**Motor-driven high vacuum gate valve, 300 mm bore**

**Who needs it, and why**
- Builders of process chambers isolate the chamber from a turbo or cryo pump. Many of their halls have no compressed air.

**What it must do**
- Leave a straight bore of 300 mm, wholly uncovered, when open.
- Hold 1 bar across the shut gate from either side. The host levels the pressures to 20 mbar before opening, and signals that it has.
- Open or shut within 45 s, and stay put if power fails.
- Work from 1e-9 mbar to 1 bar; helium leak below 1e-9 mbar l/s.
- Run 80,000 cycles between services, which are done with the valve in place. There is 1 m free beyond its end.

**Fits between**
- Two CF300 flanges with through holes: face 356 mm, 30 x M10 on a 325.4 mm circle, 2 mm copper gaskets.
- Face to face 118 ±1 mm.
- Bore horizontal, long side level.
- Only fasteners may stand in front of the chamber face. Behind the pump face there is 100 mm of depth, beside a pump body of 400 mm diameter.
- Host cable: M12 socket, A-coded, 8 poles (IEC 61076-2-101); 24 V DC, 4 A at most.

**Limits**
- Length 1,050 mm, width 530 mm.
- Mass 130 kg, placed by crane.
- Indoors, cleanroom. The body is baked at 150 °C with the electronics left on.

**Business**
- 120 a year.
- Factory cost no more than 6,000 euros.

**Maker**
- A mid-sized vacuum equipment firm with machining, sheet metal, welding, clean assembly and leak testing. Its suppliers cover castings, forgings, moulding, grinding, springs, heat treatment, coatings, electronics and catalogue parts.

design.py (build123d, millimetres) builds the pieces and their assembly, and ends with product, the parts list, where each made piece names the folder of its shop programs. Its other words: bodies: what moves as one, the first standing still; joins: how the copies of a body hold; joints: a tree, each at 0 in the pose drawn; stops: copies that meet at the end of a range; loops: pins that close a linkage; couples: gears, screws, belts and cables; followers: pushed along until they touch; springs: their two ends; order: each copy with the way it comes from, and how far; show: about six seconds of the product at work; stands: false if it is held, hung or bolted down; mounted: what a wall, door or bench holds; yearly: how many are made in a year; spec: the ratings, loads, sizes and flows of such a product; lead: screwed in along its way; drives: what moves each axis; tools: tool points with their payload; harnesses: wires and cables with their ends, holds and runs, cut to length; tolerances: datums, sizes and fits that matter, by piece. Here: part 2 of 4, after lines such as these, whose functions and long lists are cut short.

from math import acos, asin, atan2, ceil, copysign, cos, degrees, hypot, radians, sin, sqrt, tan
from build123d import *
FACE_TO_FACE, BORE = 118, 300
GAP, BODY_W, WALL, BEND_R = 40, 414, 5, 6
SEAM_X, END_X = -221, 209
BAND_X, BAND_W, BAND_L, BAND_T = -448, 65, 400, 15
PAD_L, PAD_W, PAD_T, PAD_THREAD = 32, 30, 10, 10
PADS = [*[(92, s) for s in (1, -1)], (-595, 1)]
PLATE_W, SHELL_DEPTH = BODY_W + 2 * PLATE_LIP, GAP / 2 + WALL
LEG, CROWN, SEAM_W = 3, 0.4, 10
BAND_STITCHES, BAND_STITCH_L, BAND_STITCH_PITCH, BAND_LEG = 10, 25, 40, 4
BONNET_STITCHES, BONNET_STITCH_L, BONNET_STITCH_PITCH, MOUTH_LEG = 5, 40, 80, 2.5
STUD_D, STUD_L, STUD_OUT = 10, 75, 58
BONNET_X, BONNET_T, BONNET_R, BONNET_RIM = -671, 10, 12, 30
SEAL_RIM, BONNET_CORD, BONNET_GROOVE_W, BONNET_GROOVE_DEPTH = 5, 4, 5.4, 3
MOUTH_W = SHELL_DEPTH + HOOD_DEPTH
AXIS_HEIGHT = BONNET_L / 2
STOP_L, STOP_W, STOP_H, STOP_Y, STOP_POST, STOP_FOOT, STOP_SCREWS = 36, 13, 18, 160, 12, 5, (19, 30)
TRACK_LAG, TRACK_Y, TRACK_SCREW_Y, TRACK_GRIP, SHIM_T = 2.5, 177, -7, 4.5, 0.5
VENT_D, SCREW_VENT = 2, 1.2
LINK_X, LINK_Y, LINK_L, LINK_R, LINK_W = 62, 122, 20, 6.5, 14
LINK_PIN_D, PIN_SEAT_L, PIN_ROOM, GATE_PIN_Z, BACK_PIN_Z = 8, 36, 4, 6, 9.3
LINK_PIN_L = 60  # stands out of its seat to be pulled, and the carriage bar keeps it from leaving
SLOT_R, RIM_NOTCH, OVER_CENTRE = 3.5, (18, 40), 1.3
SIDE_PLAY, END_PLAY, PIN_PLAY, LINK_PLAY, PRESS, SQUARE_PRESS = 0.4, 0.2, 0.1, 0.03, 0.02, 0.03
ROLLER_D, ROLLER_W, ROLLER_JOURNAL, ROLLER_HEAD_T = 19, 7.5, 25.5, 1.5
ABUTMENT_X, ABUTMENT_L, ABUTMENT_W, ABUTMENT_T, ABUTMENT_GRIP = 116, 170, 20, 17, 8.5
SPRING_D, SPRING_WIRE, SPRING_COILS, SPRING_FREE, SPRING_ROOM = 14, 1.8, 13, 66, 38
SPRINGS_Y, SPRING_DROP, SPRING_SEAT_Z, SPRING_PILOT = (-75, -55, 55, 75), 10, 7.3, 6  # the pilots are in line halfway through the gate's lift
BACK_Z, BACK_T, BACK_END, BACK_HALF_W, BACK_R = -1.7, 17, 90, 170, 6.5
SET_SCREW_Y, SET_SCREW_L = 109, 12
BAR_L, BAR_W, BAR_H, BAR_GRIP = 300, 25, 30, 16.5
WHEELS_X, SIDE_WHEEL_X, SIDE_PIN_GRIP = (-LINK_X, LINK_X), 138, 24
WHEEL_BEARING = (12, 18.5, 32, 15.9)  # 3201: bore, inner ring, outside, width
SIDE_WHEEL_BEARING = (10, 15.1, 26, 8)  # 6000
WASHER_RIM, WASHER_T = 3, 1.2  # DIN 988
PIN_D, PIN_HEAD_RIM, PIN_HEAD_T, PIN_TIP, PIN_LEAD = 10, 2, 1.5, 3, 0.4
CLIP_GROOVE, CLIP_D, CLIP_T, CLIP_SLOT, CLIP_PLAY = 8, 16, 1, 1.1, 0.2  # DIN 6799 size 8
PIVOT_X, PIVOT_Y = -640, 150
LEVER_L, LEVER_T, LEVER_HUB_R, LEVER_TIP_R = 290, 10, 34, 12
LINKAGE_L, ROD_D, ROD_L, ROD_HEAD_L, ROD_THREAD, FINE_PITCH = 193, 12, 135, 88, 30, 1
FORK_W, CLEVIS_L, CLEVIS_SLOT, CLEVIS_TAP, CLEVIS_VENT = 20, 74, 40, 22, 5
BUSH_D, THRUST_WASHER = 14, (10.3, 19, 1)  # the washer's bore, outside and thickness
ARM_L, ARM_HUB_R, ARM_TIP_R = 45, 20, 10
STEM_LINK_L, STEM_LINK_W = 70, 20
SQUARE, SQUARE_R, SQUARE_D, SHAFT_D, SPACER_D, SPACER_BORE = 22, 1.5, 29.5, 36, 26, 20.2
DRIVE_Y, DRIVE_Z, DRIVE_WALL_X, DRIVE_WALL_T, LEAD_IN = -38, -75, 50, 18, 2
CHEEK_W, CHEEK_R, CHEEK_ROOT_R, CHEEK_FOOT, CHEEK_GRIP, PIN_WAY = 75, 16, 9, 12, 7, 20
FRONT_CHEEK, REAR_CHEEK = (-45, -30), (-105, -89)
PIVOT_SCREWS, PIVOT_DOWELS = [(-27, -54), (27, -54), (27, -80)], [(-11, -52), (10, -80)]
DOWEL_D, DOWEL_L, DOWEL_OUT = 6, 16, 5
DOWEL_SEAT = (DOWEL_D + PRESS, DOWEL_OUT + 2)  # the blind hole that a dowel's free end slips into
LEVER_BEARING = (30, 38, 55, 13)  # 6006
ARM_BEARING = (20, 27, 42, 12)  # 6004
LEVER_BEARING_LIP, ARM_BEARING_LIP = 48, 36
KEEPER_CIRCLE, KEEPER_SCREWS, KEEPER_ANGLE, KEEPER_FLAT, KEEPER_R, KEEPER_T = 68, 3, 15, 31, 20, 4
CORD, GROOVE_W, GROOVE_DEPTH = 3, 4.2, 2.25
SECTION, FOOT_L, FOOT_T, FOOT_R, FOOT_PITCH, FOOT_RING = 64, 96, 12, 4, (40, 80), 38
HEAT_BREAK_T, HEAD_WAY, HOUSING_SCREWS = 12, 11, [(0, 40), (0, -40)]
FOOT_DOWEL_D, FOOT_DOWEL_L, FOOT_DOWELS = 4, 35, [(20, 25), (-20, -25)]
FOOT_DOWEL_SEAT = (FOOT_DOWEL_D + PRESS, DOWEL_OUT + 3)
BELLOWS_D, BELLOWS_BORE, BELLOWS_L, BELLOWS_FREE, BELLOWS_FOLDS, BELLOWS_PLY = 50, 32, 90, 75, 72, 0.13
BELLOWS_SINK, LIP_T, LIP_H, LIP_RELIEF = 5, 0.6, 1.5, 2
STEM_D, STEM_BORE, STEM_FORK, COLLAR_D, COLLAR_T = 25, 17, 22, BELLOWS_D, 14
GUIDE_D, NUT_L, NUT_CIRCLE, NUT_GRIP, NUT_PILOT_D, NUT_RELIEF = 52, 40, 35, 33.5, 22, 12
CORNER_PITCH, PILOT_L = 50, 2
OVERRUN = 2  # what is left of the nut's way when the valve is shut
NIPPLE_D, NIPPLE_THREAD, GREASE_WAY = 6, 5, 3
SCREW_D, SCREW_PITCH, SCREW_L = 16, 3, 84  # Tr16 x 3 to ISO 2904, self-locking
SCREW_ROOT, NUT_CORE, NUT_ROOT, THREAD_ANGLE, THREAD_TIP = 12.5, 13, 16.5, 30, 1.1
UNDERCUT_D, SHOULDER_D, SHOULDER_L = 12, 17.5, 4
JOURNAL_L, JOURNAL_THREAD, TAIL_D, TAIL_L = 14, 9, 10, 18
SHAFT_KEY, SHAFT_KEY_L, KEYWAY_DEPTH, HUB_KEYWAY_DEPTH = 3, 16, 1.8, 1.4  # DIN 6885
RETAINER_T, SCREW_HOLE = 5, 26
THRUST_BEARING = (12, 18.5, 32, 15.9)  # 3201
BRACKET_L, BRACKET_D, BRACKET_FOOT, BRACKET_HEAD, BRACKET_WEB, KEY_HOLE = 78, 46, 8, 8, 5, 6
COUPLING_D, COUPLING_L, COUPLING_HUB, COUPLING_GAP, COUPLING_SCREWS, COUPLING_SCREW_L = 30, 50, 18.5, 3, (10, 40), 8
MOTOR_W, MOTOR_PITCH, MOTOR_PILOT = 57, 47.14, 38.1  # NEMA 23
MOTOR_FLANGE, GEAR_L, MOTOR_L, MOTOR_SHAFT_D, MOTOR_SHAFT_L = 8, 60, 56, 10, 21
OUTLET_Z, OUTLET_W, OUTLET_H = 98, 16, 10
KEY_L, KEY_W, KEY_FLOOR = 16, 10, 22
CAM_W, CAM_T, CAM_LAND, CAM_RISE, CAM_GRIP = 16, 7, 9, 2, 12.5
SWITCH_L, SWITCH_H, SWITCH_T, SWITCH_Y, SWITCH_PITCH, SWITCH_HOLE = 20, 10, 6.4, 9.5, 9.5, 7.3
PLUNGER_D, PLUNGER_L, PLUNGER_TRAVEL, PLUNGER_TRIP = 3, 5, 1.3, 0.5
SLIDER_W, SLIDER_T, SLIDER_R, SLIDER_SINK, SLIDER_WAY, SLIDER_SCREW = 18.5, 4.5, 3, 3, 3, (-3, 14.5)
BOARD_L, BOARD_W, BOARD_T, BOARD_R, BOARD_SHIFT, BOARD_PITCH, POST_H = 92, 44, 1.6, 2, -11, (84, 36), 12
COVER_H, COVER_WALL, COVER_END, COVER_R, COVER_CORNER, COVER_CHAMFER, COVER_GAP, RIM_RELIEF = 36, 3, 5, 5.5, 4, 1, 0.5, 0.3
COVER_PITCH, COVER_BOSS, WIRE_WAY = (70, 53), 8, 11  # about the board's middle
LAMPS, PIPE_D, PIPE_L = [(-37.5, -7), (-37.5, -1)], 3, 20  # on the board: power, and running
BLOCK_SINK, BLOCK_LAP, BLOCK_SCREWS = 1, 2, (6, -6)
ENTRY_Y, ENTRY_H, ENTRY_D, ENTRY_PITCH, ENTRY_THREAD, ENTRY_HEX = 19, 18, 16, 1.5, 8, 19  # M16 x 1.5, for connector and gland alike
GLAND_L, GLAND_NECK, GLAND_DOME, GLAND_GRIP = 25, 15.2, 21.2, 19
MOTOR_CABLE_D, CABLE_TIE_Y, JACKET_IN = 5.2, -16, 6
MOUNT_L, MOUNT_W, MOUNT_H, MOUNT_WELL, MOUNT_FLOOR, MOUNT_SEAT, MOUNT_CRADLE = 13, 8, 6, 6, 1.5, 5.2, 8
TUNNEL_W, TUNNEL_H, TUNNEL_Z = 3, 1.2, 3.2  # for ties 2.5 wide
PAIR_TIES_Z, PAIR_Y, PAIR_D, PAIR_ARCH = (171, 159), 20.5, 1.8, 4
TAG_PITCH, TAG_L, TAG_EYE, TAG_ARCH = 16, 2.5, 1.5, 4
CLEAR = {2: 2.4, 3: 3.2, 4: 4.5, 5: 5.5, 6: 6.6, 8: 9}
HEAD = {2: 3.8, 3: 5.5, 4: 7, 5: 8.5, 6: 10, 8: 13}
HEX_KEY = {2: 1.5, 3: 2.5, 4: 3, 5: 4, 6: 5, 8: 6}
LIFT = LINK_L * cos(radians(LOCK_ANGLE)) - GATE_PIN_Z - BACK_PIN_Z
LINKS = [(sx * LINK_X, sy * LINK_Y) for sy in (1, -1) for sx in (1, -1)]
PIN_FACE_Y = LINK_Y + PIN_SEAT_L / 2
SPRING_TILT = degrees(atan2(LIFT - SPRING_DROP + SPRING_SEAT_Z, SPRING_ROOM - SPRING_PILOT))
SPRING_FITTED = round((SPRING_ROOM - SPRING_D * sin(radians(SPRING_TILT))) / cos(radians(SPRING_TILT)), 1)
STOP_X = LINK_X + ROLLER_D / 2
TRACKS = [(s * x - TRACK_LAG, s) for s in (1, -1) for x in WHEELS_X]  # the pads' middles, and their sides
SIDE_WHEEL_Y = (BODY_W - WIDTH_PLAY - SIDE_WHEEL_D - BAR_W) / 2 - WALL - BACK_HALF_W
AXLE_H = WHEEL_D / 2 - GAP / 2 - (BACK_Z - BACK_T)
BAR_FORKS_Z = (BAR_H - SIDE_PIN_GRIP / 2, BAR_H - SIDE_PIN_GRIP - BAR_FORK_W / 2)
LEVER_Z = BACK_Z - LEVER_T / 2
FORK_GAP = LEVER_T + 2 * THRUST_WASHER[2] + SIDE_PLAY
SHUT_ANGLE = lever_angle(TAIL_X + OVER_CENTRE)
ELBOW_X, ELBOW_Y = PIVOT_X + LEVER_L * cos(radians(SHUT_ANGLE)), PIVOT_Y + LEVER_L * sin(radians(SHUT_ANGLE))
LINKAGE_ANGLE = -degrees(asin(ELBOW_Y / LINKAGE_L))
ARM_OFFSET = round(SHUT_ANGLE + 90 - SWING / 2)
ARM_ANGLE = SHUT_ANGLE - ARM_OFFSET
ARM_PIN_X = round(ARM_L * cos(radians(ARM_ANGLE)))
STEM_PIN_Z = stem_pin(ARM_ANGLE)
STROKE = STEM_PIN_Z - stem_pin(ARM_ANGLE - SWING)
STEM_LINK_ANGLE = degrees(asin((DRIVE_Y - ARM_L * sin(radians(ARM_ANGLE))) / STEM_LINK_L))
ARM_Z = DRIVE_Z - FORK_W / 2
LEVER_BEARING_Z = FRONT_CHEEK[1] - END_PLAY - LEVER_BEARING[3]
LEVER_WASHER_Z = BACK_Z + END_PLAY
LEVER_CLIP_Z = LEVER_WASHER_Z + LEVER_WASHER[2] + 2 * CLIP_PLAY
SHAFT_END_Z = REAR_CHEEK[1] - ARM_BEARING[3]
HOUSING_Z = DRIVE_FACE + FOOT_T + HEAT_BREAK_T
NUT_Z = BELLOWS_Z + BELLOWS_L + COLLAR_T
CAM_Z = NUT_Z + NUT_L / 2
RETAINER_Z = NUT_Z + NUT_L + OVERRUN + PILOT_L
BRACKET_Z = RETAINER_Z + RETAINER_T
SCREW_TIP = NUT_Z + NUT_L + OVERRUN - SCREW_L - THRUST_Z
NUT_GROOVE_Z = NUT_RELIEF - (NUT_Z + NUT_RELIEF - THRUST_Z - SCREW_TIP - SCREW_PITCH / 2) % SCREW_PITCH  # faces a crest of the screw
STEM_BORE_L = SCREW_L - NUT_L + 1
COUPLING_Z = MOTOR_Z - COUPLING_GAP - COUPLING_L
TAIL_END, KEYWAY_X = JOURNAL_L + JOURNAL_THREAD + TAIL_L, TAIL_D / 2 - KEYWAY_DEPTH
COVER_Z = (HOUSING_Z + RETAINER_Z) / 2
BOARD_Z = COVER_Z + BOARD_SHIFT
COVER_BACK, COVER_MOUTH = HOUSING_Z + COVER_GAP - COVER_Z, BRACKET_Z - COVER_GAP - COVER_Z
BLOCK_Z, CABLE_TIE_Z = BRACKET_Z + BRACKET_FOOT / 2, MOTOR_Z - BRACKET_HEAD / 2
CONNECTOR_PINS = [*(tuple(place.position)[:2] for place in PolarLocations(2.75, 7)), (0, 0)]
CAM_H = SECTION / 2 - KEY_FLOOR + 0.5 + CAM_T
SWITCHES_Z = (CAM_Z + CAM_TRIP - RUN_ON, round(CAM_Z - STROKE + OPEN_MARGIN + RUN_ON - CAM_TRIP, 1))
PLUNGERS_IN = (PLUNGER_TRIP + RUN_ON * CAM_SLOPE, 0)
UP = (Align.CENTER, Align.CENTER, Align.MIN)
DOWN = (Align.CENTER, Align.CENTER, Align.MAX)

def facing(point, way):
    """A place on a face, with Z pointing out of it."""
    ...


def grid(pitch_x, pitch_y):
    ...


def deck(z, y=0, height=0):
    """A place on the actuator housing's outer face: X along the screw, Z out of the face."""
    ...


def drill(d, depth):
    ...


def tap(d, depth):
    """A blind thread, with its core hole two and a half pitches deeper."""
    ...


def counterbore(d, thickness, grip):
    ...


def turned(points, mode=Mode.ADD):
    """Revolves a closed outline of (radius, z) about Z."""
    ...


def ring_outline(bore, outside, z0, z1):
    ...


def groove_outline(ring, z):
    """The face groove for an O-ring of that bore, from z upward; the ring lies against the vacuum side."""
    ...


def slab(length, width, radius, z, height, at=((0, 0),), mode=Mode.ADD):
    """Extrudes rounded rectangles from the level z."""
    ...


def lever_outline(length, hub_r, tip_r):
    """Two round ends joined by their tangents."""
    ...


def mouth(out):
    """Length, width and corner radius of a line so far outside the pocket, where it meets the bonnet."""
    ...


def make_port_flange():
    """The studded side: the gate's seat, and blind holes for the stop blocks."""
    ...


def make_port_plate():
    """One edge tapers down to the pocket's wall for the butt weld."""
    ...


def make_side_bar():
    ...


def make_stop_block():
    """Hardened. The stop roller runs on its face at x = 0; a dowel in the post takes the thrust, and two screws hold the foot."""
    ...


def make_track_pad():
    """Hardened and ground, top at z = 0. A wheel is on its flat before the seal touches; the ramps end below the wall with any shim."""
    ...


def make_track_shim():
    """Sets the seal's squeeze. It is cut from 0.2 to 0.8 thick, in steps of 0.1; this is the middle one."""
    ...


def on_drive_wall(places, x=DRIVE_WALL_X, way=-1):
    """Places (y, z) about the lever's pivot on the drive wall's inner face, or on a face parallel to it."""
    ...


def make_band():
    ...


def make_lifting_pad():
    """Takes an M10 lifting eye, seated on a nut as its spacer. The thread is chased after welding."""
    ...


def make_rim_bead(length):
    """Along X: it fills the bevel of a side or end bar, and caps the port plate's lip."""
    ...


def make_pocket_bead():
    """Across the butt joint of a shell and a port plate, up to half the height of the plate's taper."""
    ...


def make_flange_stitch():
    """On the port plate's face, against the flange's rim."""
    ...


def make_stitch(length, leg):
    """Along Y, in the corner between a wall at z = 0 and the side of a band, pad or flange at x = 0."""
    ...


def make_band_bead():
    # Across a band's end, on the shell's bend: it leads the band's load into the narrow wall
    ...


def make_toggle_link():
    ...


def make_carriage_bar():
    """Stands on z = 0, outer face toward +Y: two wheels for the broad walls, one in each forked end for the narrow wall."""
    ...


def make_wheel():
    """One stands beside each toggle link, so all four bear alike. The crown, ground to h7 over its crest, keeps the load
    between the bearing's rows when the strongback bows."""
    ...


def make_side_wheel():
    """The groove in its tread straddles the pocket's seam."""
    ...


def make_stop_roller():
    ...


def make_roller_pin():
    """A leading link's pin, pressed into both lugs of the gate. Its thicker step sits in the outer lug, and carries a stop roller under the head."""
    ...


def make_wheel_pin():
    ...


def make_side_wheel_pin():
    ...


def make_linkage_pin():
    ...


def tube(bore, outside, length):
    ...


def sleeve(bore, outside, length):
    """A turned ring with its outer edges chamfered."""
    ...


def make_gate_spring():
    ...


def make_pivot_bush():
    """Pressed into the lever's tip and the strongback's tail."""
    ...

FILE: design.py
def make_thrust_washer():
    """Between an eye and its fork, which would gall on each other in the vacuum."""
    return tube(*THRUST_WASHER)


def fork(length):
    """A forked end along +X, with its pin at the origin."""
    with BuildSketch() as outline:
        Circle(FORK_W / 2)
        Rectangle(length, FORK_W, align=(Align.MIN, Align.CENTER))
        Circle(PIN_D / 2, mode=Mode.SUBTRACT)
    extrude(outline.sketch, FORK_W / 2, both=True)
    with BuildSketch(Plane.XZ) as slot:
        SlotCenterToCenter(2 * CLEVIS_SLOT, FORK_GAP)
    extrude(slot.sketch, FORK_W / 2, both=True, mode=Mode.SUBTRACT)


def make_clevis():
    """The carriage's end of the lower linkage, tapped M12 x 1 and vented into its fork."""
    with BuildPart() as clevis:
        fork(CLEVIS_L)
        with Locations(facing((CLEVIS_L, 0, 0), (1, 0, 0))):
            drill(ROD_D, CLEVIS_TAP)
            drill(ROD_D - FINE_PITCH, CLEVIS_TAP + 3 * FINE_PITCH)
            drill(CLEVIS_VENT, CLEVIS_L - CLEVIS_SLOT)
    return clevis.part


def make_linkage_rod():
    """The lever's end of the lower linkage: half a turn in the clevis moves the carriage by 0.5."""
    with BuildPart() as rod:
        fork(ROD_HEAD_L)
        with Locations(facing((ROD_HEAD_L, 0, 0), (1, 0, 0))):
            Cylinder(ROD_D / 2, ROD_L - ROD_HEAD_L, align=UP)
        chamfer(rod.edges().sort_by(Axis.X)[-1], 0.7)
    return rod.part


def make_pivot_shaft():
    """Two ground squares in line, onto which lever and arm are pressed, a journal for each bearing, and a grooved stub for the washer and ring that keep the lever on."""
    top, lever_seat, stub, tip = LEVER_WASHER_Z, BACK_Z - LEVER_T, PIN_D / 2, LEVER_CLIP_Z + PIN_TIP
    neck, tail, square, collar = LEVER_BEARING[0] / 2, ARM_BEARING[0] / 2, SQUARE_D / 2, SHAFT_D / 2
    journal_end = LEVER_BEARING_Z + LEVER_BEARING[3]
    with BuildPart() as shaft:
        turned([(0, SHAFT_END_Z), (tail - 1, SHAFT_END_Z), (tail, SHAFT_END_Z + 1), (tail, ARM_Z + 0.5), (square - 1, ARM_Z + 0.5),
                (square, ARM_Z + 1.5), (square, ARM_Z + FORK_W), (collar, ARM_Z + FORK_W), (collar, LEVER_BEARING_Z), (neck, LEVER_BEARING_Z),
                (neck, journal_end), (square, journal_end + 1), (square, top - 1), (square - 1, top), (stub, top), (stub, tip - 0.5),
                (stub - 0.5, tip), (0, tip)])
        turned(ring_outline(CLIP_GROOVE, PIN_D, LEVER_CLIP_Z, LEVER_CLIP_Z + CLIP_SLOT), Mode.SUBTRACT)
        for shoulder, length in ((lever_seat, top - lever_seat), (ARM_Z + FORK_W, -FORK_W)):
            with BuildSketch(Plane.XY.offset(shoulder)):
                Circle(SHAFT_D)
                Rectangle(SQUARE + SQUARE_PRESS, SQUARE + SQUARE_PRESS, mode=Mode.SUBTRACT)
            extrude(amount=length, mode=Mode.SUBTRACT)
    return shaft.part


def make_arm():
    """The lever's short arm between the bracket's cheeks, forked for the stem link."""
    outline = lever_outline(ARM_L, ARM_HUB_R, ARM_TIP_R)
    with BuildPart() as arm:
        extrude(outline, FORK_W / 2, both=True)
        with BuildSketch():
            RectangleRounded(SQUARE, SQUARE, SQUARE_R, rotation=ARM_OFFSET)
            with Locations((ARM_L, 0)):
                Circle(PIN_D / 2)
        extrude(amount=FORK_W / 2, both=True, mode=Mode.SUBTRACT)
        with Locations((ARM_HUB_R, 0)):
            Box(ARM_L, 2 * ARM_HUB_R, LEVER_T + SIDE_PLAY, align=(Align.MIN, Align.CENTER, Align.CENTER), mode=Mode.SUBTRACT)
    return arm.part


def make_shaft_spacer():
    return sleeve(SPACER_BORE, SPACER_D, ARM_Z - REAR_CHEEK[1] - SIDE_PLAY)


def make_stem_link():
    with BuildPart() as link:
        with BuildSketch():
            with Locations((STEM_LINK_L / 2, 0)):
                SlotCenterToCenter(STEM_LINK_L, STEM_LINK_W)
            with Locations((0, 0), (STEM_LINK_L, 0)):
                Circle(PIN_D / 2, mode=Mode.SUBTRACT)
        extrude(amount=LEVER_T / 2, both=True)
    return link.part


def make_pivot_bracket():
    """About the lever's pivot, at the valve's levels: a foot, and a cheek for each bearing. One flank is notched for the drive shaft,
    and for the arm's pin at both ends of its swing: with the valve open, the pin is pulled just inside the bonnet."""
    bottom, top, root = REAR_CHEEK[0], FRONT_CHEEK[1], CHEEK_FOOT + CHEEK_ROOT_R
    with BuildPart() as bracket:
        with BuildSketch(Plane.XY.offset(bottom)) as outline:
            with Locations((DRIVE_WALL_X, 0)):
                Rectangle(DRIVE_WALL_X + CHEEK_W / 2, CHEEK_W, align=(Align.MAX, Align.CENTER))
            fillet(outline.vertices().group_by(Axis.X)[0], CHEEK_R)
            with Locations((ARM_PIN_X, -CHEEK_W / 2), (-ARM_PIN_X, -CHEEK_W / 2)):
                Circle(PIN_WAY / 2, mode=Mode.SUBTRACT)
        extrude(amount=top - bottom)
        with BuildSketch(Plane.XZ):
            with Locations((DRIVE_WALL_X - CHEEK_FOOT, REAR_CHEEK[1])):
                RectangleRounded(2 * CHEEK_W, FRONT_CHEEK[0] - REAR_CHEEK[1], CHEEK_ROOT_R, align=(Align.MAX, Align.MIN))
        extrude(amount=CHEEK_W / 2, both=True, mode=Mode.SUBTRACT)
        with Locations((0, 0, top)):
            drill(LEVER_BEARING[2] - PRESS, top - LEVER_BEARING_Z)
            drill(LEVER_BEARING_LIP, top - FRONT_CHEEK[0])
            drill(ARM_BEARING[2] - PRESS, top - SHAFT_END_Z)
            drill(ARM_BEARING_LIP, top - bottom)
            with PolarLocations(KEEPER_CIRCLE / 2, KEEPER_SCREWS, KEEPER_ANGLE):
                drill(4, top - FRONT_CHEEK[0])
        with Locations(*on_drive_wall(PIVOT_SCREWS, DRIVE_WALL_X - root)):
            counterbore(8, root, CHEEK_GRIP)
        with Locations(*on_drive_wall(PIVOT_DOWELS, way=1)):
            drill(DOWEL_D - PRESS, root)
        with Locations(*on_drive_wall([(DRIVE_Y, DRIVE_Z)], way=1)):
            drill(BELLOWS_BORE, DRIVE_WALL_X - ARM_PIN_X)
    return bracket.part


def make_bearing_keeper():
    """Holds the outer ring of the lever's bearing in its seat."""
    with BuildPart() as keeper:
        with BuildSketch() as outline:
            RegularPolygon(KEEPER_FLAT, KEEPER_SCREWS, major_radius=False)
            fillet(outline.vertices(), KEEPER_R)
            Circle(LEVER_BEARING_LIP / 2, mode=Mode.SUBTRACT)
            with PolarLocations(KEEPER_CIRCLE / 2, KEEPER_SCREWS):
                Circle(CLEAR[4] / 2, mode=Mode.SUBTRACT)
        extrude(amount=KEEPER_T)
    return keeper.part


# Actuator

def make_bellows_flange():
    """Seals on the drive wall at z = 0; its dowels line the housing up with the wall. The bellows is welded to a thin lip round the bore."""
    lip, floor = BELLOWS_BORE + 2 * LIP_T, FOOT_T - BELLOWS_SINK
    with BuildPart() as flange:
        slab(SECTION, FOOT_L, FOOT_R, 0, FOOT_T)
        turned(groove_outline(FOOT_RING, 0), Mode.SUBTRACT)
        turned(ring_outline(lip, lip + 2 * GROOVE_W, floor - LIP_H, floor), Mode.SUBTRACT)
        with Locations((0, 0, FOOT_T)):
            drill(GUIDE_D, BELLOWS_SINK)
            drill(BELLOWS_BORE, FOOT_T)
            with Locations(*grid(*FOOT_PITCH)):
                drill(CLEAR[6], FOOT_T)
            with Locations(*HOUSING_SCREWS):
                drill(8, FOOT_T)
            with Locations(*FOOT_DOWELS):
                drill(FOOT_DOWEL_D - PRESS, FOOT_T)
    return flange.part


def foot_holes(thickness):
    """The housing's screws, and ways for the heads of the flange's screws, which stay tight when the housing comes off."""
    with Locations(*HOUSING_SCREWS):
        drill(CLEAR[8], thickness)
    with Locations(*grid(*FOOT_PITCH)):
        drill(HEAD_WAY, thickness)


def make_heat_break():
    """Glass laminate between the baked body and the actuator."""
    with BuildPart() as plate:
        slab(SECTION, FOOT_L, FOOT_R, 0, HEAT_BREAK_T)
        with Locations((0, 0, HEAT_BREAK_T)):
            drill(GUIDE_D, HEAT_BREAK_T)
            foot_holes(HEAT_BREAK_T)
            with Locations(*FOOT_DOWELS):
                drill(CLEAR[FOOT_DOWEL_D], HEAT_BREAK_T)
    return plate.part


def make_bellows():
    return tube(BELLOWS_BORE, BELLOWS_D, BELLOWS_L)


def make_drive_shaft():
    """The nut's seat at z = 0. Forked inside the vacuum; the blind bore on the air side takes the lead screw."""
    pin = STEM_PIN_Z - NUT_Z
    tip, fork, lip = pin - STEM_LINK_W / 2, 2 * STEM_FORK - STEM_LINK_W, LIP_T - COLLAR_T
    with BuildPart() as shaft:
        turned([(0, tip), (STEM_D / 2 - 1, tip), (STEM_D / 2, tip + 1), (STEM_D / 2, -COLLAR_T), (COLLAR_D / 2, -COLLAR_T), (COLLAR_D / 2, 0), (0, 0)])
        turned(ring_outline(COLLAR_D - 2 * LIP_H, COLLAR_D, lip, lip + LIP_RELIEF), Mode.SUBTRACT)  # leaves the bellows' weld lip
        drill(STEM_BORE, STEM_BORE_L)
        drill(NUT_PILOT_D, PILOT_L + 0.5)
        with PolarLocations(NUT_CIRCLE / 2, 4, start_angle=45):
            tap(5, 8)
        with Locations((-NUT_CIRCLE / 2, 0)):
            drill(*DOWEL_SEAT)
        with Locations((0, 0, pin)):
            Box(LEVER_T + SIDE_PLAY, STEM_D, fork, mode=Mode.SUBTRACT)
            with Locations((FORK_W, 0), (-FORK_W, 0)):
                Box(FORK_W, STEM_D, fork, mode=Mode.SUBTRACT)
            Cylinder(PIN_D / 2, STEM_D, rotation=(0, 90, 0), mode=Mode.SUBTRACT)
    return shaft.part


def trapezoidal_thread(root, beyond, start, length):
    """Cuts a right-hand groove from its root diameter to one beyond the crests; on +X its middle passes the level start."""
    tip, mouth = THREAD_TIP / 2, THREAD_TIP / 2 + abs(beyond - root) / 2 * tan(radians(THREAD_ANGLE / 2))
    with BuildPart(mode=Mode.PRIVATE) as turn:
        with BuildLine():
            Helix(SCREW_PITCH, SCREW_PITCH, root / 2)
        with BuildSketch(Plane.XZ):
            Polygon((root / 2, -tip), (beyond / 2, -mouth), (beyond / 2, mouth), (root / 2, tip), align=None)
        sweep(is_frenet=True)
    for n in range(-1, ceil(length / SCREW_PITCH) + 1):
        add(Pos(0, 0, start + n * SCREW_PITCH) * turn.part, mode=Mode.SUBTRACT)


def drive_nut_blank():
    r, pilot, relief = GUIDE_D / 2 - 0.04, NUT_PILOT_D / 2 - 0.02, STEM_BORE / 2
    with BuildPart() as nut:
        turned([(relief, -PILOT_L), (pilot - 0.5, -PILOT_L), (pilot, 0.5 - PILOT_L), (pilot, 0), (r - 1, 0), (r, 1), (r, NUT_L - 1), (r - 1, NUT_L),
                (relief, NUT_L), (NUT_CORE / 2, NUT_L - 2), (NUT_CORE / 2, NUT_RELIEF + 2), (relief, NUT_RELIEF)])
        with Locations((0, 0, NUT_L)):
            with PolarLocations(NUT_CIRCLE / 2, 4, start_angle=45):
                counterbore(5, NUT_L, NUT_GRIP)
            with Locations((-NUT_CIRCLE / 2, 0)):  # this dowel squares the drive shaft's fork to the key
                drill(DOWEL_D - PRESS, NUT_L)
        with BuildSketch(Plane.YZ.offset(KEY_FLOOR)):
            with Locations((0, NUT_L / 2)):
                SlotOverall(KEY_L, KEY_W, rotation=90)
        extrude(amount=KEY_W, mode=Mode.SUBTRACT)
        with Locations(facing((KEY_FLOOR, 0, NUT_L / 2), (1, 0, 0))):
            tap(5, 9)
        with Locations(facing((0, GUIDE_D / 2, NUT_L / 2), (0, 1, 0))):
            drill(GREASE_WAY, GUIDE_D / 2)
    return nut.part


def make_drive_nut():
    """Slides in the housing's bore and guides the drive shaft; the cam's key stops it turning. Shut, its grease way lies under the nipple."""
    blank = drive_nut_blank()
    with BuildPart() as nut:
        add(blank)
        trapezoidal_thread(NUT_ROOT, NUT_CORE - 1, NUT_GROOVE_Z, NUT_L - NUT_GROOVE_Z)
    return nut.part


def make_switch_cam():
    """A key that runs in the housing's slot, with a ramped head for the limit switches."""
    land, end, high, low = CAM_LAND / 2, KEY_L / 2, CAM_W / 2, CAM_W / 2 - CAM_RISE
    side = [(end, low), (land, high), (-land, high), (-end, low)]
    with BuildPart() as cam:
        with BuildSketch():
            SlotOverall(KEY_L - 0.1, KEY_W - 0.1)
        extrude(amount=CAM_H - CAM_T)
        with BuildSketch(Plane.XY.offset(CAM_H)):
            Polygon(*side, *[(-x, -y) for x, y in side], align=None)
        extrude(amount=-CAM_T)
        with Locations((0, 0, CAM_H)):
            counterbore(5, CAM_H, CAM_GRIP)
    return cam.part


def make_switch_slider():
    """Carries a limit switch, and is clamped where that closes RUN_ON before the place where the nut is to halt."""
    with BuildPart() as slider:
        with BuildSketch():
            RectangleRounded(SWITCH_L, SLIDER_W, SLIDER_R, align=(Align.CENTER, Align.MIN))
            with Locations(SLIDER_SCREW):
                SlotCenterToCenter(SLIDER_WAY, CLEAR[3] + END_PLAY, mode=Mode.SUBTRACT)
        extrude(amount=SLIDER_T)
        with Locations(*[(s * SWITCH_PITCH / 2, SWITCH_HOLE, SLIDER_T) for s in (1, -1)]):
            drill(2, SLIDER_T)
    return slider.part


def make_actuator_housing():
    """At the actuator's stations. The near end of the slot is the open valve's stop; the controller halts just short of it."""
    length = RETAINER_Z - HOUSING_Z
    with BuildPart() as housing:
        with Locations((0, 0, HOUSING_Z)):
            Box(SECTION, SECTION, length, align=UP)
            Box(SECTION, FOOT_L, FOOT_T, align=UP)
        with Locations((0, 0, RETAINER_Z)):
            drill(GUIDE_D, length)
            with Locations(*grid(CORNER_PITCH, CORNER_PITCH)):
                tap(5, 14)
        with Locations((0, 0, HOUSING_Z + FOOT_T)):
            foot_holes(FOOT_T)
        with Locations(*[facing((x, y, HOUSING_Z), (0, 0, -1)) for x, y in FOOT_DOWELS]):
            drill(*FOOT_DOWEL_SEAT)
        with BuildSketch(Plane(deck(CAM_Z + (OVERRUN - STROKE) / 2))):
            SlotOverall(STROKE + OVERRUN + KEY_L - 0.1, KEY_W)
        extrude(amount=-KEY_W, mode=Mode.SUBTRACT)
        with BuildSketch(*[Plane(deck(z, SWITCH_Y + SLIDER_W / 2)) for z in SWITCHES_Z]):
            RectangleRounded(SWITCH_L + SLIDER_WAY, SLIDER_W + END_PLAY, SLIDER_R)
        extrude(amount=-SLIDER_SINK, mode=Mode.SUBTRACT)
        with Locations(*[deck(z, SWITCH_Y, -SLIDER_SINK) * Pos(*SLIDER_SCREW) for z in SWITCHES_Z]):
            tap(3, 7.5)
        with Locations(*[deck(BOARD_Z + z, y) for z, y in grid(*BOARD_PITCH)], *[deck(z, PAIR_Y) for z in PAIR_TIES_Z]):
            tap(3, 7.5)
        with Locations(*[deck(BOARD_Z + z, y) for z, y in grid(*COVER_PITCH)]):
            tap(4, 10.5)
        with Locations(facing((0, SECTION / 2, CAM_Z), (0, 1, 0))):
            drill(NIPPLE_D, SECTION / 2)
    return housing.part


def keyway(end):
    """On +X, open at the shaft's end."""
    with BuildSketch(Plane.YZ.offset(KEYWAY_X)) as outline:
        with Locations((0, end)):
            SlotCenterToCenter(2 * SHAFT_KEY_L, SHAFT_KEY, rotation=90)
    extrude(outline.sketch, SHAFT_KEY, mode=Mode.SUBTRACT)


def lead_screw_blank():
    tip, thread_end, r, journal = SCREW_TIP, SCREW_TIP + SCREW_L, SCREW_D / 2, THRUST_BEARING[0] / 2
    tail, root, shoulder = JOURNAL_L + JOURNAL_THREAD, UNDERCUT_D / 2, SHOULDER_D / 2
    with BuildPart() as screw:
        turned([(0, tip), (root, tip), (r, tip + r - root), (r, thread_end), (root, thread_end), (root, -SHOULDER_L), (shoulder, -SHOULDER_L),
                (shoulder, 0), (journal, 0), (journal, tail - 0.7), (journal - 0.7, tail), (TAIL_D / 2, tail), (TAIL_D / 2, TAIL_END - 0.5),
                (TAIL_D / 2 - 0.5, TAIL_END), (0, TAIL_END)])
        keyway(TAIL_END)
    return screw.part


def make_lead_screw():
    """The bearing's shoulder at z = 0: Tr16 x 3 toward -z; journal, M12 x 1 and a keyed tail toward +z."""
    blank = lead_screw_blank()
    with BuildPart() as screw:
        add(blank)
        trapezoidal_thread(SCREW_ROOT, SCREW_D + 1, SCREW_TIP, SCREW_L)
    return screw.part


def make_bearing_retainer():
    """Centres the motor bracket on the housing, and takes the screw's pull from the bearing's outer ring."""
    guide, seat = GUIDE_D / 2 - 0.03, THRUST_BEARING[2] / 2 - 0.02
    top = RETAINER_T + PILOT_L - 0.1
    with BuildPart() as retainer:
        Box(SECTION, SECTION, RETAINER_T, align=UP)
        turned([(0, -PILOT_L), (guide - 0.5, -PILOT_L), (guide, 0.5 - PILOT_L), (guide, 0), (seat, 0), (seat, top - 0.5), (seat - 0.5, top), (0, top)])
        with Locations((0, 0, top)):
            drill(SCREW_HOLE, top + PILOT_L)
            with Locations(*grid(CORNER_PITCH, CORNER_PITCH)):
                drill(CLEAR[5], top)
    return retainer.part


def make_motor_bracket():
    """Bearing seat at one end, NEMA 23 face at the other; a spanner reaches the screws beside its waist, a key the coupling through two holes.
    The foot carries the connector block on a sunk seat, and the head a tie mount for the motor's cable."""
    seat = PILOT_L + THRUST_BEARING[3]
    with BuildPart() as bracket:
        Box(SECTION, SECTION, BRACKET_FOOT, align=UP)
        Cylinder(BRACKET_D / 2, BRACKET_L, align=UP)
        slab(SECTION, SECTION, 4, BRACKET_L, -BRACKET_HEAD)
        with Locations(Rot(X=180)):
            drill(THRUST_BEARING[2], seat)
            drill(SCREW_HOLE, BRACKET_L)
            with Locations(*grid(CORNER_PITCH, CORNER_PITCH)):
                drill(CLEAR[5], BRACKET_FOOT)
        with Locations((0, 0, BRACKET_L)):
            drill(MOTOR_PILOT, BRACKET_L - seat - BRACKET_WEB)
            with Locations(*grid(MOTOR_PITCH, MOTOR_PITCH)):
                drill(CLEAR[5], BRACKET_HEAD)
        with Locations(*[facing((BRACKET_D / 2, 0, COUPLING_Z - BRACKET_Z + z), (1, 0, 0)) for z in COUPLING_SCREWS]):
            drill(KEY_HOLE, BRACKET_D / 2)
        with Locations(deck(BLOCK_Z - BRACKET_Z, 0, -BLOCK_SINK)):
            Box(BRACKET_FOOT, SECTION, BLOCK_SINK, align=UP, mode=Mode.SUBTRACT)
            with Locations(*[(0, y) for y in BLOCK_SCREWS]):
                tap(4, 9.5)
        with Locations(deck(CABLE_TIE_Z - BRACKET_Z, CABLE_TIE_Y)):
            tap(3, 7.5)
    return bracket.part


def make_control_board():
    with BuildPart() as board:
        with BuildSketch():
            RectangleRounded(BOARD_L, BOARD_W, BOARD_R)
            with Locations(*grid(*BOARD_PITCH)):
                Circle(CLEAR[3] / 2, mode=Mode.SUBTRACT)
        extrude(amount=BOARD_T)
    return board.part


def cover_hollow(bosses):
    """The cover's inside, with or without the bosses for its screws; it runs out at the mouth."""
    with BuildSketch() as outline:
        with Locations((COVER_BACK + COVER_END, 0)):
            Rectangle(COVER_MOUTH - COVER_BACK + COVER_R, SECTION - 2 * COVER_WALL, align=(Align.MIN, Align.CENTER))
        if bosses:
            with Locations(*[(BOARD_SHIFT + x, y) for x, y in grid(COVER_PITCH[0], COVER_PITCH[1] + COVER_BOSS)]):
                SlotCenterToCenter(COVER_BOSS, COVER_BOSS, rotation=90, mode=Mode.SUBTRACT)
        offset(amount=-COVER_R)
        offset(amount=COVER_R)
    return outline.sketch


def make_control_cover():
    """Rim on z = 0, relieved over the bearing retainer. Its mouth laps the connector block, so no wire is fast to it,
    and its bosses end above the switches' wires."""
    wire_room, hollow = cover_hollow(bosses=False), cover_hollow(bosses=True)
    with BuildPart() as cover:
        with Locations((COVER_BACK, 0)):
            Box(COVER_MOUTH - COVER_BACK, SECTION, COVER_H, align=(Align.MIN, Align.CENTER, Align.MIN))
        fillet(cover.edges().filter_by(Axis.Z).group_by(Axis.X)[0], COVER_CORNER)
        chamfer(cover.edges().group_by(Axis.Z)[-1], COVER_CHAMFER)
        extrude(wire_room, WIRE_WAY, mode=Mode.SUBTRACT)
        extrude(hollow, COVER_H - COVER_WALL, mode=Mode.SUBTRACT)
        with Locations((COVER_MOUTH, 0)):
            Box(RETAINER_T, SECTION, RIM_RELIEF, align=(Align.MAX, Align.CENTER, Align.MIN), mode=Mode.SUBTRACT)
        with Locations(*[(BOARD_SHIFT + x, y, COVER_H) for x, y in grid(*COVER_PITCH)]):
            drill(CLEAR[4], COVER_H)
        with Locations(*[(BOARD_SHIFT + x, y, COVER_H) for x, y in LAMPS]):
            drill(PIPE_D, COVER_WALL)
    return cover.part


def make_connector_block():
    """The fixed end wall of the cover, tapped for connector and gland. It stands on the motor bracket's foot, squared against the bearing retainer."""
    with BuildPart() as block:
        with Locations((0, 0, COVER_H)):
            Box(BRACKET_FOOT, SECTION, COVER_H + BLOCK_SINK, align=DOWN)
        chamfer(block.edges().filter_by(Axis.X).group_by(Axis.Z)[-1], COVER_CHAMFER)
        with BuildSketch(Plane.YZ.offset(-BRACKET_FOOT / 2)):  # the spigot in the cover's mouth
            with Locations((0, (COVER_H - COVER_WALL) / 2)):
                RectangleRounded(SECTION - 2 * (COVER_WALL + SIDE_PLAY), COVER_H - COVER_WALL - 2 * SIDE_PLAY, BLOCK_LAP)
        extrude(amount=-BLOCK_LAP)
        with Locations(*[facing((BRACKET_FOOT / 2, s * ENTRY_Y, ENTRY_H), (1, 0, 0)) for s in (1, -1)]):
            drill(ENTRY_D, BRACKET_FOOT + BLOCK_LAP)
        with Locations(*[(0, y, COVER_H) for y in BLOCK_SCREWS]):
            drill(CLEAR[4], COVER_H + BLOCK_SINK)
    return block.part


# Bought pieces

def hexagon(across_flats, z, height, mode=Mode.ADD):
    with BuildSketch(Plane.XY.offset(z)) as outline:
        RegularPolygon(across_flats / 2, 6, major_radius=False)
    extrude(outline.sketch, height, mode=mode)

def make_cap_screw(d, length, vented=False):
    """ISO 4762. A vented one lets the air out of its blind hole."""
    r, head, edge = d / 2, HEAD[d] / 2, d / 10
    with BuildPart() as screw:
        turned([(0, -length), (r - edge, -length), (r, edge - length), (r, 0), (head, 0), (head, d - edge), (head - edge, d), (0, d)])
        hexagon(HEX_KEY[d], d, -0.55 * d, Mode.SUBTRACT)
        if vented:
            with Locations((0, 0, d)):
                drill(SCREW_VENT, d + length)
    return screw.part


def make_button_screw(d, length):
    """ISO 7380."""
    r, head, height, edge = d / 2, 0.95 * d, 0.55 * d, d / 10
    with BuildPart() as screw:
        with BuildSketch(Plane.XZ):
            with BuildLine():
                core = Polyline((0.4 * d, height), (0, height), (0, -length), (r - edge, -length), (r, edge - length), (r, 0), (head, 0), (head, edge))
                RadiusArc(core @ 0, core @ 1, 1.1 * d)
            make_face()
        revolve(axis=Axis.Z)
        hexagon(2 * d / 3, height, -0.35 * d, Mode.SUBTRACT)
    return screw.part


def make_hex_screw(d, length, across_flats, height):
    """ISO 4017."""
    r, flat, corner, edge = d / 2, across_flats / 2 - 0.1, across_flats * 0.6, d / 10
    with BuildPart() as screw:
        hexagon(across_flats, 0, height)
        turned([(flat, height), (corner, height - edge), (corner, height)], Mode.SUBTRACT)
        turned([(0, -length), (r - edge, -length), (r, edge - length), (r, 0), (0, 0)])
    return screw.part


def make_rod(d, length):
    """Threaded rod, from z = 0 down."""
    with BuildPart() as rod:
        Cylinder(d / 2, length, align=DOWN)
        chamfer(rod.edges().filter_by(GeomType.CIRCLE), 0.6)
    return rod.part


def make_set_screw(d, length):
    """ISO 4026."""
    with BuildPart() as screw:
        Cylinder(d / 2, length, align=DOWN)
        chamfer(screw.edges().sort_by(Axis.Z)[0], 0.6)
        hexagon(d / 2, 0, -2.3, Mode.SUBTRACT)
    return screw.part


def make_dowel(d, length):
    with BuildPart() as dowel:
        Cylinder(d / 2, length, align=UP)
        chamfer(dowel.edges().filter_by(GeomType.CIRCLE), d / 10)
    return dowel.part


def make_nut(d, across_flats, height):
    flat, corner, edge = across_flats / 2, across_flats * 0.6, d / 10
    with BuildPart() as nut:
        hexagon(across_flats, 0, height)
        turned([(d / 2, 0), (flat - 0.1, 0), (corner, edge), (corner, height - edge), (flat - 0.1, height), (d / 2, height)], Mode.INTERSECT)
    return nut.part


def make_retaining_ring():
    """DIN 6799, open toward +X."""
    with BuildPart() as ring:
        turned(ring_outline(CLIP_GROOVE, CLIP_D, 0, CLIP_T))
        Box(CLIP_D, 0.8 * CLIP_GROOVE, CLIP_T, align=(Align.MIN, Align.CENTER, Align.MIN), mode=Mode.SUBTRACT)
    return ring.part


def make_bearing(bore, ring, outside, width):
    """Inner and outer ring."""
    return tube(bore, ring, width), tube(ring + 1.2, outside, width)


def make_support_washer(d):
    """DIN 988."""
    return tube(d + PIN_PLAY, d + 2 * WASHER_RIM, WASHER_T)


def make_o_ring(bore, cord):
    with BuildPart() as ring:
        Torus((bore + cord) / 2, cord / 2)
    return ring.part


def make_bonnet_o_ring():
    """A round ring, as it lies in the bonnet plate's groove."""
    with BuildPart() as ring:
        with BuildSketch(mode=Mode.PRIVATE) as groove:
            RectangleRounded(*mouth(SEAL_RIM))
        path = groove.sketch.wire()
        with BuildSketch(Plane(path @ 0, z_dir=path % 0)):
            Circle(BONNET_CORD / 2)
        sweep(path=path)
    return ring.part


def make_motor_case():
    """Size 23 stepper with a planetary gear: face at z = 0, lead outlet on +X."""
    with BuildPart() as motor:
        slab(MOTOR_W, MOTOR_W, 4, 0, MOTOR_FLANGE)
        Cylinder(MOTOR_W / 2 - 1, GEAR_L, align=UP)
        Cylinder(MOTOR_PILOT / 2 - 0.02, PILOT_L, align=DOWN)
        slab(MOTOR_W, MOTOR_W, 6, GEAR_L, MOTOR_L)
        with Locations((MOTOR_W / 2, 0, OUTLET_Z)):
            Box(2 * OUTLET_H, OUTLET_W, OUTLET_W, align=UP)
        with Locations((0, 0, MOTOR_FLANGE)):
            drill(MOTOR_SHAFT_D + 0.2, MOTOR_FLANGE + PILOT_L)
            with Locations(*grid(MOTOR_PITCH, MOTOR_PITCH)):
                drill(5, MOTOR_FLANGE)
    return motor.part


def make_motor_shaft():
    """The gear motor comes with its key fitted."""
    key = make_shaft_key()
    with BuildPart() as shaft:
        with Locations((0, 0, -MOTOR_SHAFT_L)):
            Cylinder(MOTOR_SHAFT_D / 2, MOTOR_SHAFT_L + MOTOR_FLANGE - 0.2, align=UP)
            with Locations((KEYWAY_X, 0)):
                add(key)
    return shaft.part


def make_shaft_key():
    with BuildPart() as key:
        Box(SHAFT_KEY, SHAFT_KEY, SHAFT_KEY_L, align=(Align.MIN, Align.CENTER, Align.MIN))
    return key.part


def make_coupling():
    """Two long hubs with keyed bores; jaws and spider fill the middle."""
    with BuildPart() as coupling:
        Cylinder(COUPLING_D / 2, COUPLING_L, align=UP)
        with Locations((0, 0, COUPLING_HUB), (0, 0, COUPLING_L)):
            drill(TAIL_D, COUPLING_HUB)
            Box(TAIL_D / 2 + HUB_KEYWAY_DEPTH, SHAFT_KEY, COUPLING_HUB, align=(Align.MIN, Align.CENTER, Align.MAX), mode=Mode.SUBTRACT)
        with Locations(*[facing((COUPLING_D / 2, 0, z), (1, 0, 0)) for z in COUPLING_SCREWS]):
            drill(5, COUPLING_D / 2)
    return coupling.part


def make_limit_switch():
    """Subminiature switch lying on z = 0: plunger toward -Y, two solder tags toward +Y."""
    with BuildPart() as switch:
        Box(SWITCH_L, SWITCH_H, SWITCH_T, align=(Align.CENTER, Align.MIN, Align.MIN))
        with Locations(*[(s * TAG_PITCH / 2, SWITCH_H, SWITCH_T / 2) for s in (1, -1)]):
            Box(0.6, 2 * TAG_L, 2)
        with Locations(*[(s * SWITCH_PITCH / 2, SWITCH_HOLE, SWITCH_T) for s in (1, -1)]):
            drill(CLEAR[2], SWITCH_T)
        with Locations(facing((0, 0, SWITCH_T / 2), (0, -1, 0))):
            drill(PLUNGER_D + 0.1, PLUNGER_L - 1)
    return switch.part


def make_switch_plunger():
    """Round tip at the origin."""
    with BuildPart() as plunger:
        with Locations((0, 0, PLUNGER_D / 2)):
            Sphere(PLUNGER_D / 2)
            Cylinder(PLUNGER_D / 2, PLUNGER_L - PLUNGER_D / 2, align=UP)
    return plunger.part


def make_connector():
    """M12 panel plug to IEC 61076-2-101, A-coded, 8 poles, with an M16 x 1.5 thread toward -z."""
    with BuildPart() as plug:
        Cylinder(ENTRY_D / 2, ENTRY_THREAD, align=DOWN)
        hexagon(ENTRY_HEX, 0, 4)
        Cylinder(6, 16, align=UP)
        with Locations((0, 0, 16)):
            drill(9, 9)
        with Locations(*[(x, y, 7) for x, y in CONNECTOR_PINS]):
            Cylinder(0.4, 6, align=UP)
    return plug.part


def make_light_pipe():
    """Pressed into the cover up to its domed head."""
    with BuildPart() as pipe:
        Cylinder(PIPE_D / 2 + PRESS, PIPE_L, align=DOWN)
        chamfer(pipe.edges().sort_by(Axis.Z)[0], 0.3)
        Cylinder(PIPE_D / 2 + 0.5, 1.2, align=UP)
        fillet(pipe.edges().sort_by(Axis.Z)[-1], 1)
    return pipe.part


def make_grease_nipple():
    """DIN 71412 A, thread toward -z."""
    r = NIPPLE_D / 2
    with BuildPart() as nipple:
        turned([(0, -NIPPLE_THREAD), (r - 0.5, -NIPPLE_THREAD), (r, 0.5 - NIPPLE_THREAD), (r, 3), (2.2, 5), (3.25, 7), (3.25, 8), (2, 10), (0, 10)])
        hexagon(7, 0, 3)
    return nipple.part


def make_gland():
    """Thread toward -z; drawn tightened on the motor's cable."""
    r, neck, dome = ENTRY_D / 2, GLAND_NECK / 2, GLAND_DOME / 2
    with BuildPart() as gland:
        turned([(0, -ENTRY_THREAD), (r, -ENTRY_THREAD), (r, 0), (neck, 0), (neck, 5.5), (dome, 5.5), (dome, GLAND_GRIP), (neck, GLAND_L), (0, GLAND_L)])
        hexagon(ENTRY_HEX, 0, 3.5)
        with Locations((0, 0, GLAND_L)):
            drill(MOTOR_CABLE_D, GLAND_L + ENTRY_THREAD)
    return gland.part


def make_tie_mount():
    """A saddle on z = 0. The wires lie along X in its cradle, and the tie goes through the tunnel under them."""
    with BuildPart() as mount:
        slab(MOUNT_W, MOUNT_L, 1, 0, MOUNT_H)
        with Locations((0, 0, MOUNT_SEAT + MOUNT_CRADLE)):
            Cylinder(MOUNT_CRADLE, MOUNT_W, rotation=(0, 90, 0), mode=Mode.SUBTRACT)
        with Locations((0, 0, TUNNEL_Z)):
            Box(TUNNEL_W, MOUNT_L, TUNNEL_H, align=UP, mode=Mode.SUBTRACT)
        with Locations((0, 0, MOUNT_H)):
            drill(CLEAR[3], MOUNT_H)
            drill(MOUNT_WELL, MOUNT_H - MOUNT_FLOOR)
    return mount.part


# Places

VALVE = Pos(0, 0, AXIS_HEIGHT) * Rot(X=90)
SIDES = [VALVE, VALVE * Rot(X=180)]
EDGES = {s: VALVE * Rot(X=-90 * s) for s in (1, -1)}
SIDE_BARS = [edge * Pos((END_X + SEAM_X) / 2, 0, BODY_W / 2 - WALL) for edge in EDGES.values()]
END_BAR = VALVE * Pos(END_X, 0) * Rot(Y=90) * Rot(Z=90)
BANDS = [side * Pos(BAND_X, 0, SHELL_DEPTH) for side in SIDES]
LIFTING_PADS = [EDGES[s] * Pos(x, 0, BODY_W / 2) for x, s in PADS]
BOTH_WAYS = (Rot(), Rot(Z=180))
BONNET = VALVE * Plane((BONNET_X, 0, SHELL_DEPTH - MOUTH_W / 2), x_dir=(0, 1, 0), z_dir=(-1, 0, 0)).location
STOP_BLOCKS = [VALVE * Pos(STOP_X, s * STOP_Y, GAP / 2) * Rot(X=180) for s in (1, -1)]
TRACK_PADS = [VALVE * Pos(x, s * TRACK_Y, -GAP / 2) * Rot(Z=90 - 90 * s) for x, s in TRACKS]
GATE = VALVE * Pos(0, 0, BACK_Z + LIFT)
BACK = VALVE * Pos(OVER_CENTRE, 0, BACK_Z)
ABUTMENT = GATE * Pos(ABUTMENT_X + ABUTMENT_W / 2, 0)
ROLLER_PINS = [GATE * Pos(LINK_X, s * (PIN_FACE_Y - PIN_SEAT_L), GATE_PIN_Z) * Rot(X=-90 * s) for s in (1, -1)]
ROLLERS = [pin * Pos(0, 0, PIN_SEAT_L + ROLLER_JOURNAL - ROLLER_W - SIDE_PLAY / 2) for pin in ROLLER_PINS]
SPRINGS = [GATE * Pos(ABUTMENT_X - SPRING_ROOM / 2, y, -(SPRING_DROP + LIFT + SPRING_SEAT_Z) / 2) * Rot(Y=90 - SPRING_TILT) * Pos(0, 0, -SPRING_FITTED / 2)
           for y in SPRINGS_Y]
GATE_PINS = [GATE * Pos(x, y, GATE_PIN_Z) * Rot(X=90) for x, y in LINKS]
BACK_PINS = [BACK * Pos(x, y, -BACK_PIN_Z) * Rot(X=90) for x, y in LINKS]
LINK_PINS = [base * facing((x, y - copysign(PIN_SEAT_L / 2, y), z), (0, y, 0))
             for base, z, links in ((GATE, GATE_PIN_Z, LINKS[1::2]), (BACK, -BACK_PIN_Z, LINKS)) for x, y in links]
BARS = [BACK * Rot(Z=a) * Pos(0, BACK_HALF_W + BAR_W / 2, -BACK_T) for a in (0, 180)]
WHEELS = [bar * Pos(x, 0, AXLE_H) * Rot(X=90) * Rot(Z=90) for bar in BARS for x in WHEELS_X]
SIDE_WHEELS = [bar * Pos(s * SIDE_WHEEL_X, SIDE_WHEEL_Y, BAR_FORKS_Z[0]) * Rot(Z=90) for bar in BARS for s in (1, -1)]
AXLES = WHEELS + SIDE_WHEELS
AXLE_GRIPS = [BAR_W] * len(WHEELS) + [SIDE_PIN_GRIP] * len(SIDE_WHEELS)
PIVOT = VALVE * Pos(PIVOT_X, PIVOT_Y)
KEEPER = PIVOT * Pos(0, 0, FRONT_CHEEK[1]) * Rot(Z=KEEPER_ANGLE)
LEVER = PIVOT * Pos(0, 0, LEVER_Z) * Rot(Z=SHUT_ANGLE)
ELBOW = VALVE * Pos(ELBOW_X, ELBOW_Y, LEVER_Z) * Rot(Z=LINKAGE_ANGLE)
TAIL = ELBOW * Pos(LINKAGE_L, 0) * Rot(Z=180)
ARM = PIVOT * Pos(0, 0, DRIVE_Z) * Rot(Z=ARM_ANGLE)
STEM_LINK = ARM * Pos(ARM_L, 0) * Rot(Z=STEM_LINK_ANGLE - ARM_ANGLE)
FORKS = [ELBOW * Rot(X=180), TAIL * Rot(X=180), STEM_LINK, STEM_LINK * Pos(STEM_LINK_L, 0)]
ACTUATOR = PIVOT * Pos(0, DRIVE_Y, DRIVE_Z) * Rot(Y=90)
CAM = ACTUATOR * deck(CAM_Z, 0, KEY_FLOOR - SECTION / 2)
SLIDERS = [ACTUATOR * deck(z, SWITCH_Y, -SLIDER_SINK) for z in SWITCHES_Z]
SWITCHES = [slider * Pos(0, 0, SLIDER_T) for slider in SLIDERS]
PLUNGERS = [switch * Pos(0, CAM_W / 2 - PLUNGER_TRAVEL + pressed - SWITCH_Y, SWITCH_T / 2) * Rot(X=-90) for switch, pressed in zip(SWITCHES, PLUNGERS_IN)]
BOARD = ACTUATOR * deck(BOARD_Z, 0, POST_H)
COVER = ACTUATOR * deck(COVER_Z)
BLOCK = ACTUATOR * deck(BLOCK_Z)
CONNECTOR, GLAND = [BLOCK * Pos(BRACKET_FOOT / 2, s * ENTRY_Y, ENTRY_H) * Rot(Y=90) for s in (1, -1)]
TIE_MOUNTS = [*[ACTUATOR * deck(z, PAIR_Y) for z in PAIR_TIES_Z], ACTUATOR * deck(CABLE_TIE_Z, CABLE_TIE_Y)]

if __name__ == "__main__":
    port_plate, side_bar, band, lifting_pad = make_port_plate(), make_side_bar(), make_band(), make_lifting_pad()
    side_bead, end_bead, pocket_bead = make_rim_bead(END_X - SEAM_X), make_rim_bead(BODY_W), make_pocket_bead()
    pad_stitch, band_stitch, hood_stitch = make_stitch(PAD_W, LEG), make_stitch(BAND_STITCH_L, BAND_LEG), make_stitch(BONNET_STITCH_L, LEG)
    band_bead, flange_stitch, thrust_washer = make_band_bead(), make_flange_stitch(), make_thrust_washer()
    stop_block, toggle_link, gate_spring, carriage_bar = make_stop_block(), make_toggle_link(), make_gate_spring(), make_carriage_bar()
    wheel, wheel_pin, linkage_pin, pivot_bush = make_wheel(), make_wheel_pin(), make_linkage_pin(), make_pivot_bush()
    stud, link_pin, dowel = make_rod(STUD_D, STUD_L), make_dowel(LINK_PIN_D, LINK_PIN_L), make_dowel(DOWEL_D, DOWEL_L)
    side_wheel, stop_roller, roller_pin, light_pipe = make_side_wheel(), make_stop_roller(), make_roller_pin(), make_light_pipe()
    bonnet_nut, thin_nut, limit_switch, plunger = make_nut(8, 13, 6.8), make_nut(12, 18, 6), make_limit_switch(), make_switch_plunger()
    track_pad, track_shim, retaining_ring, board_post = make_track_pad(), make_track_shim(), make_retaining_ring(), tube(CLEAR[3], 6, POST_H)
    wheel_washer, side_wheel_washer = (make_support_washer(size[0]) for size in (WHEEL_BEARING, SIDE_WHEEL_BEARING))
    side_wheel_pin, switch_slider, flange_dowel = make_side_wheel_pin(), make_switch_slider(), make_dowel(FOOT_DOWEL_D, FOOT_DOWEL_L)
    set_screw, coupling_screw = make_set_screw(5, SET_SCREW_L), make_set_screw(5, COUPLING_SCREW_L)
    wheel_rings, side_wheel_rings = (make_bearing(*size) for size in (WHEEL_BEARING, SIDE_WHEEL_BEARING))
    lever_rings, arm_rings, thrust_rings = (make_bearing(*size) for size in (LEVER_BEARING, ARM_BEARING, THRUST_BEARING))
    cap = {size: make_cap_screw(*size) for size in [(2, 10), (3, 10), (3, 20), (4, 12), (4, 45), (5, 20), (5, 40), (6, 20), (8, 30), (8, 35)]}
    vented = {size: make_cap_screw(*size, vented=True) for size in [(4, 12), (5, 16), (6, 8), (8, 16), (8, 30)]}
    bracket_screw, motor_screw = (make_hex_screw(5, length, 8, 3.5) for length in (25, 16))
    tie_mount, mount_screw = make_tie_mount(), make_button_screw(3, 8)
    along_band = GridLocations(0, BAND_STITCH_PITCH, 1, BAND_STITCHES).locations

    assembly = Compound(children=[
        SIDES[0] * Pos(0, 0, FACE_TO_FACE / 2) * make_port_flange(),  # Port flange-1
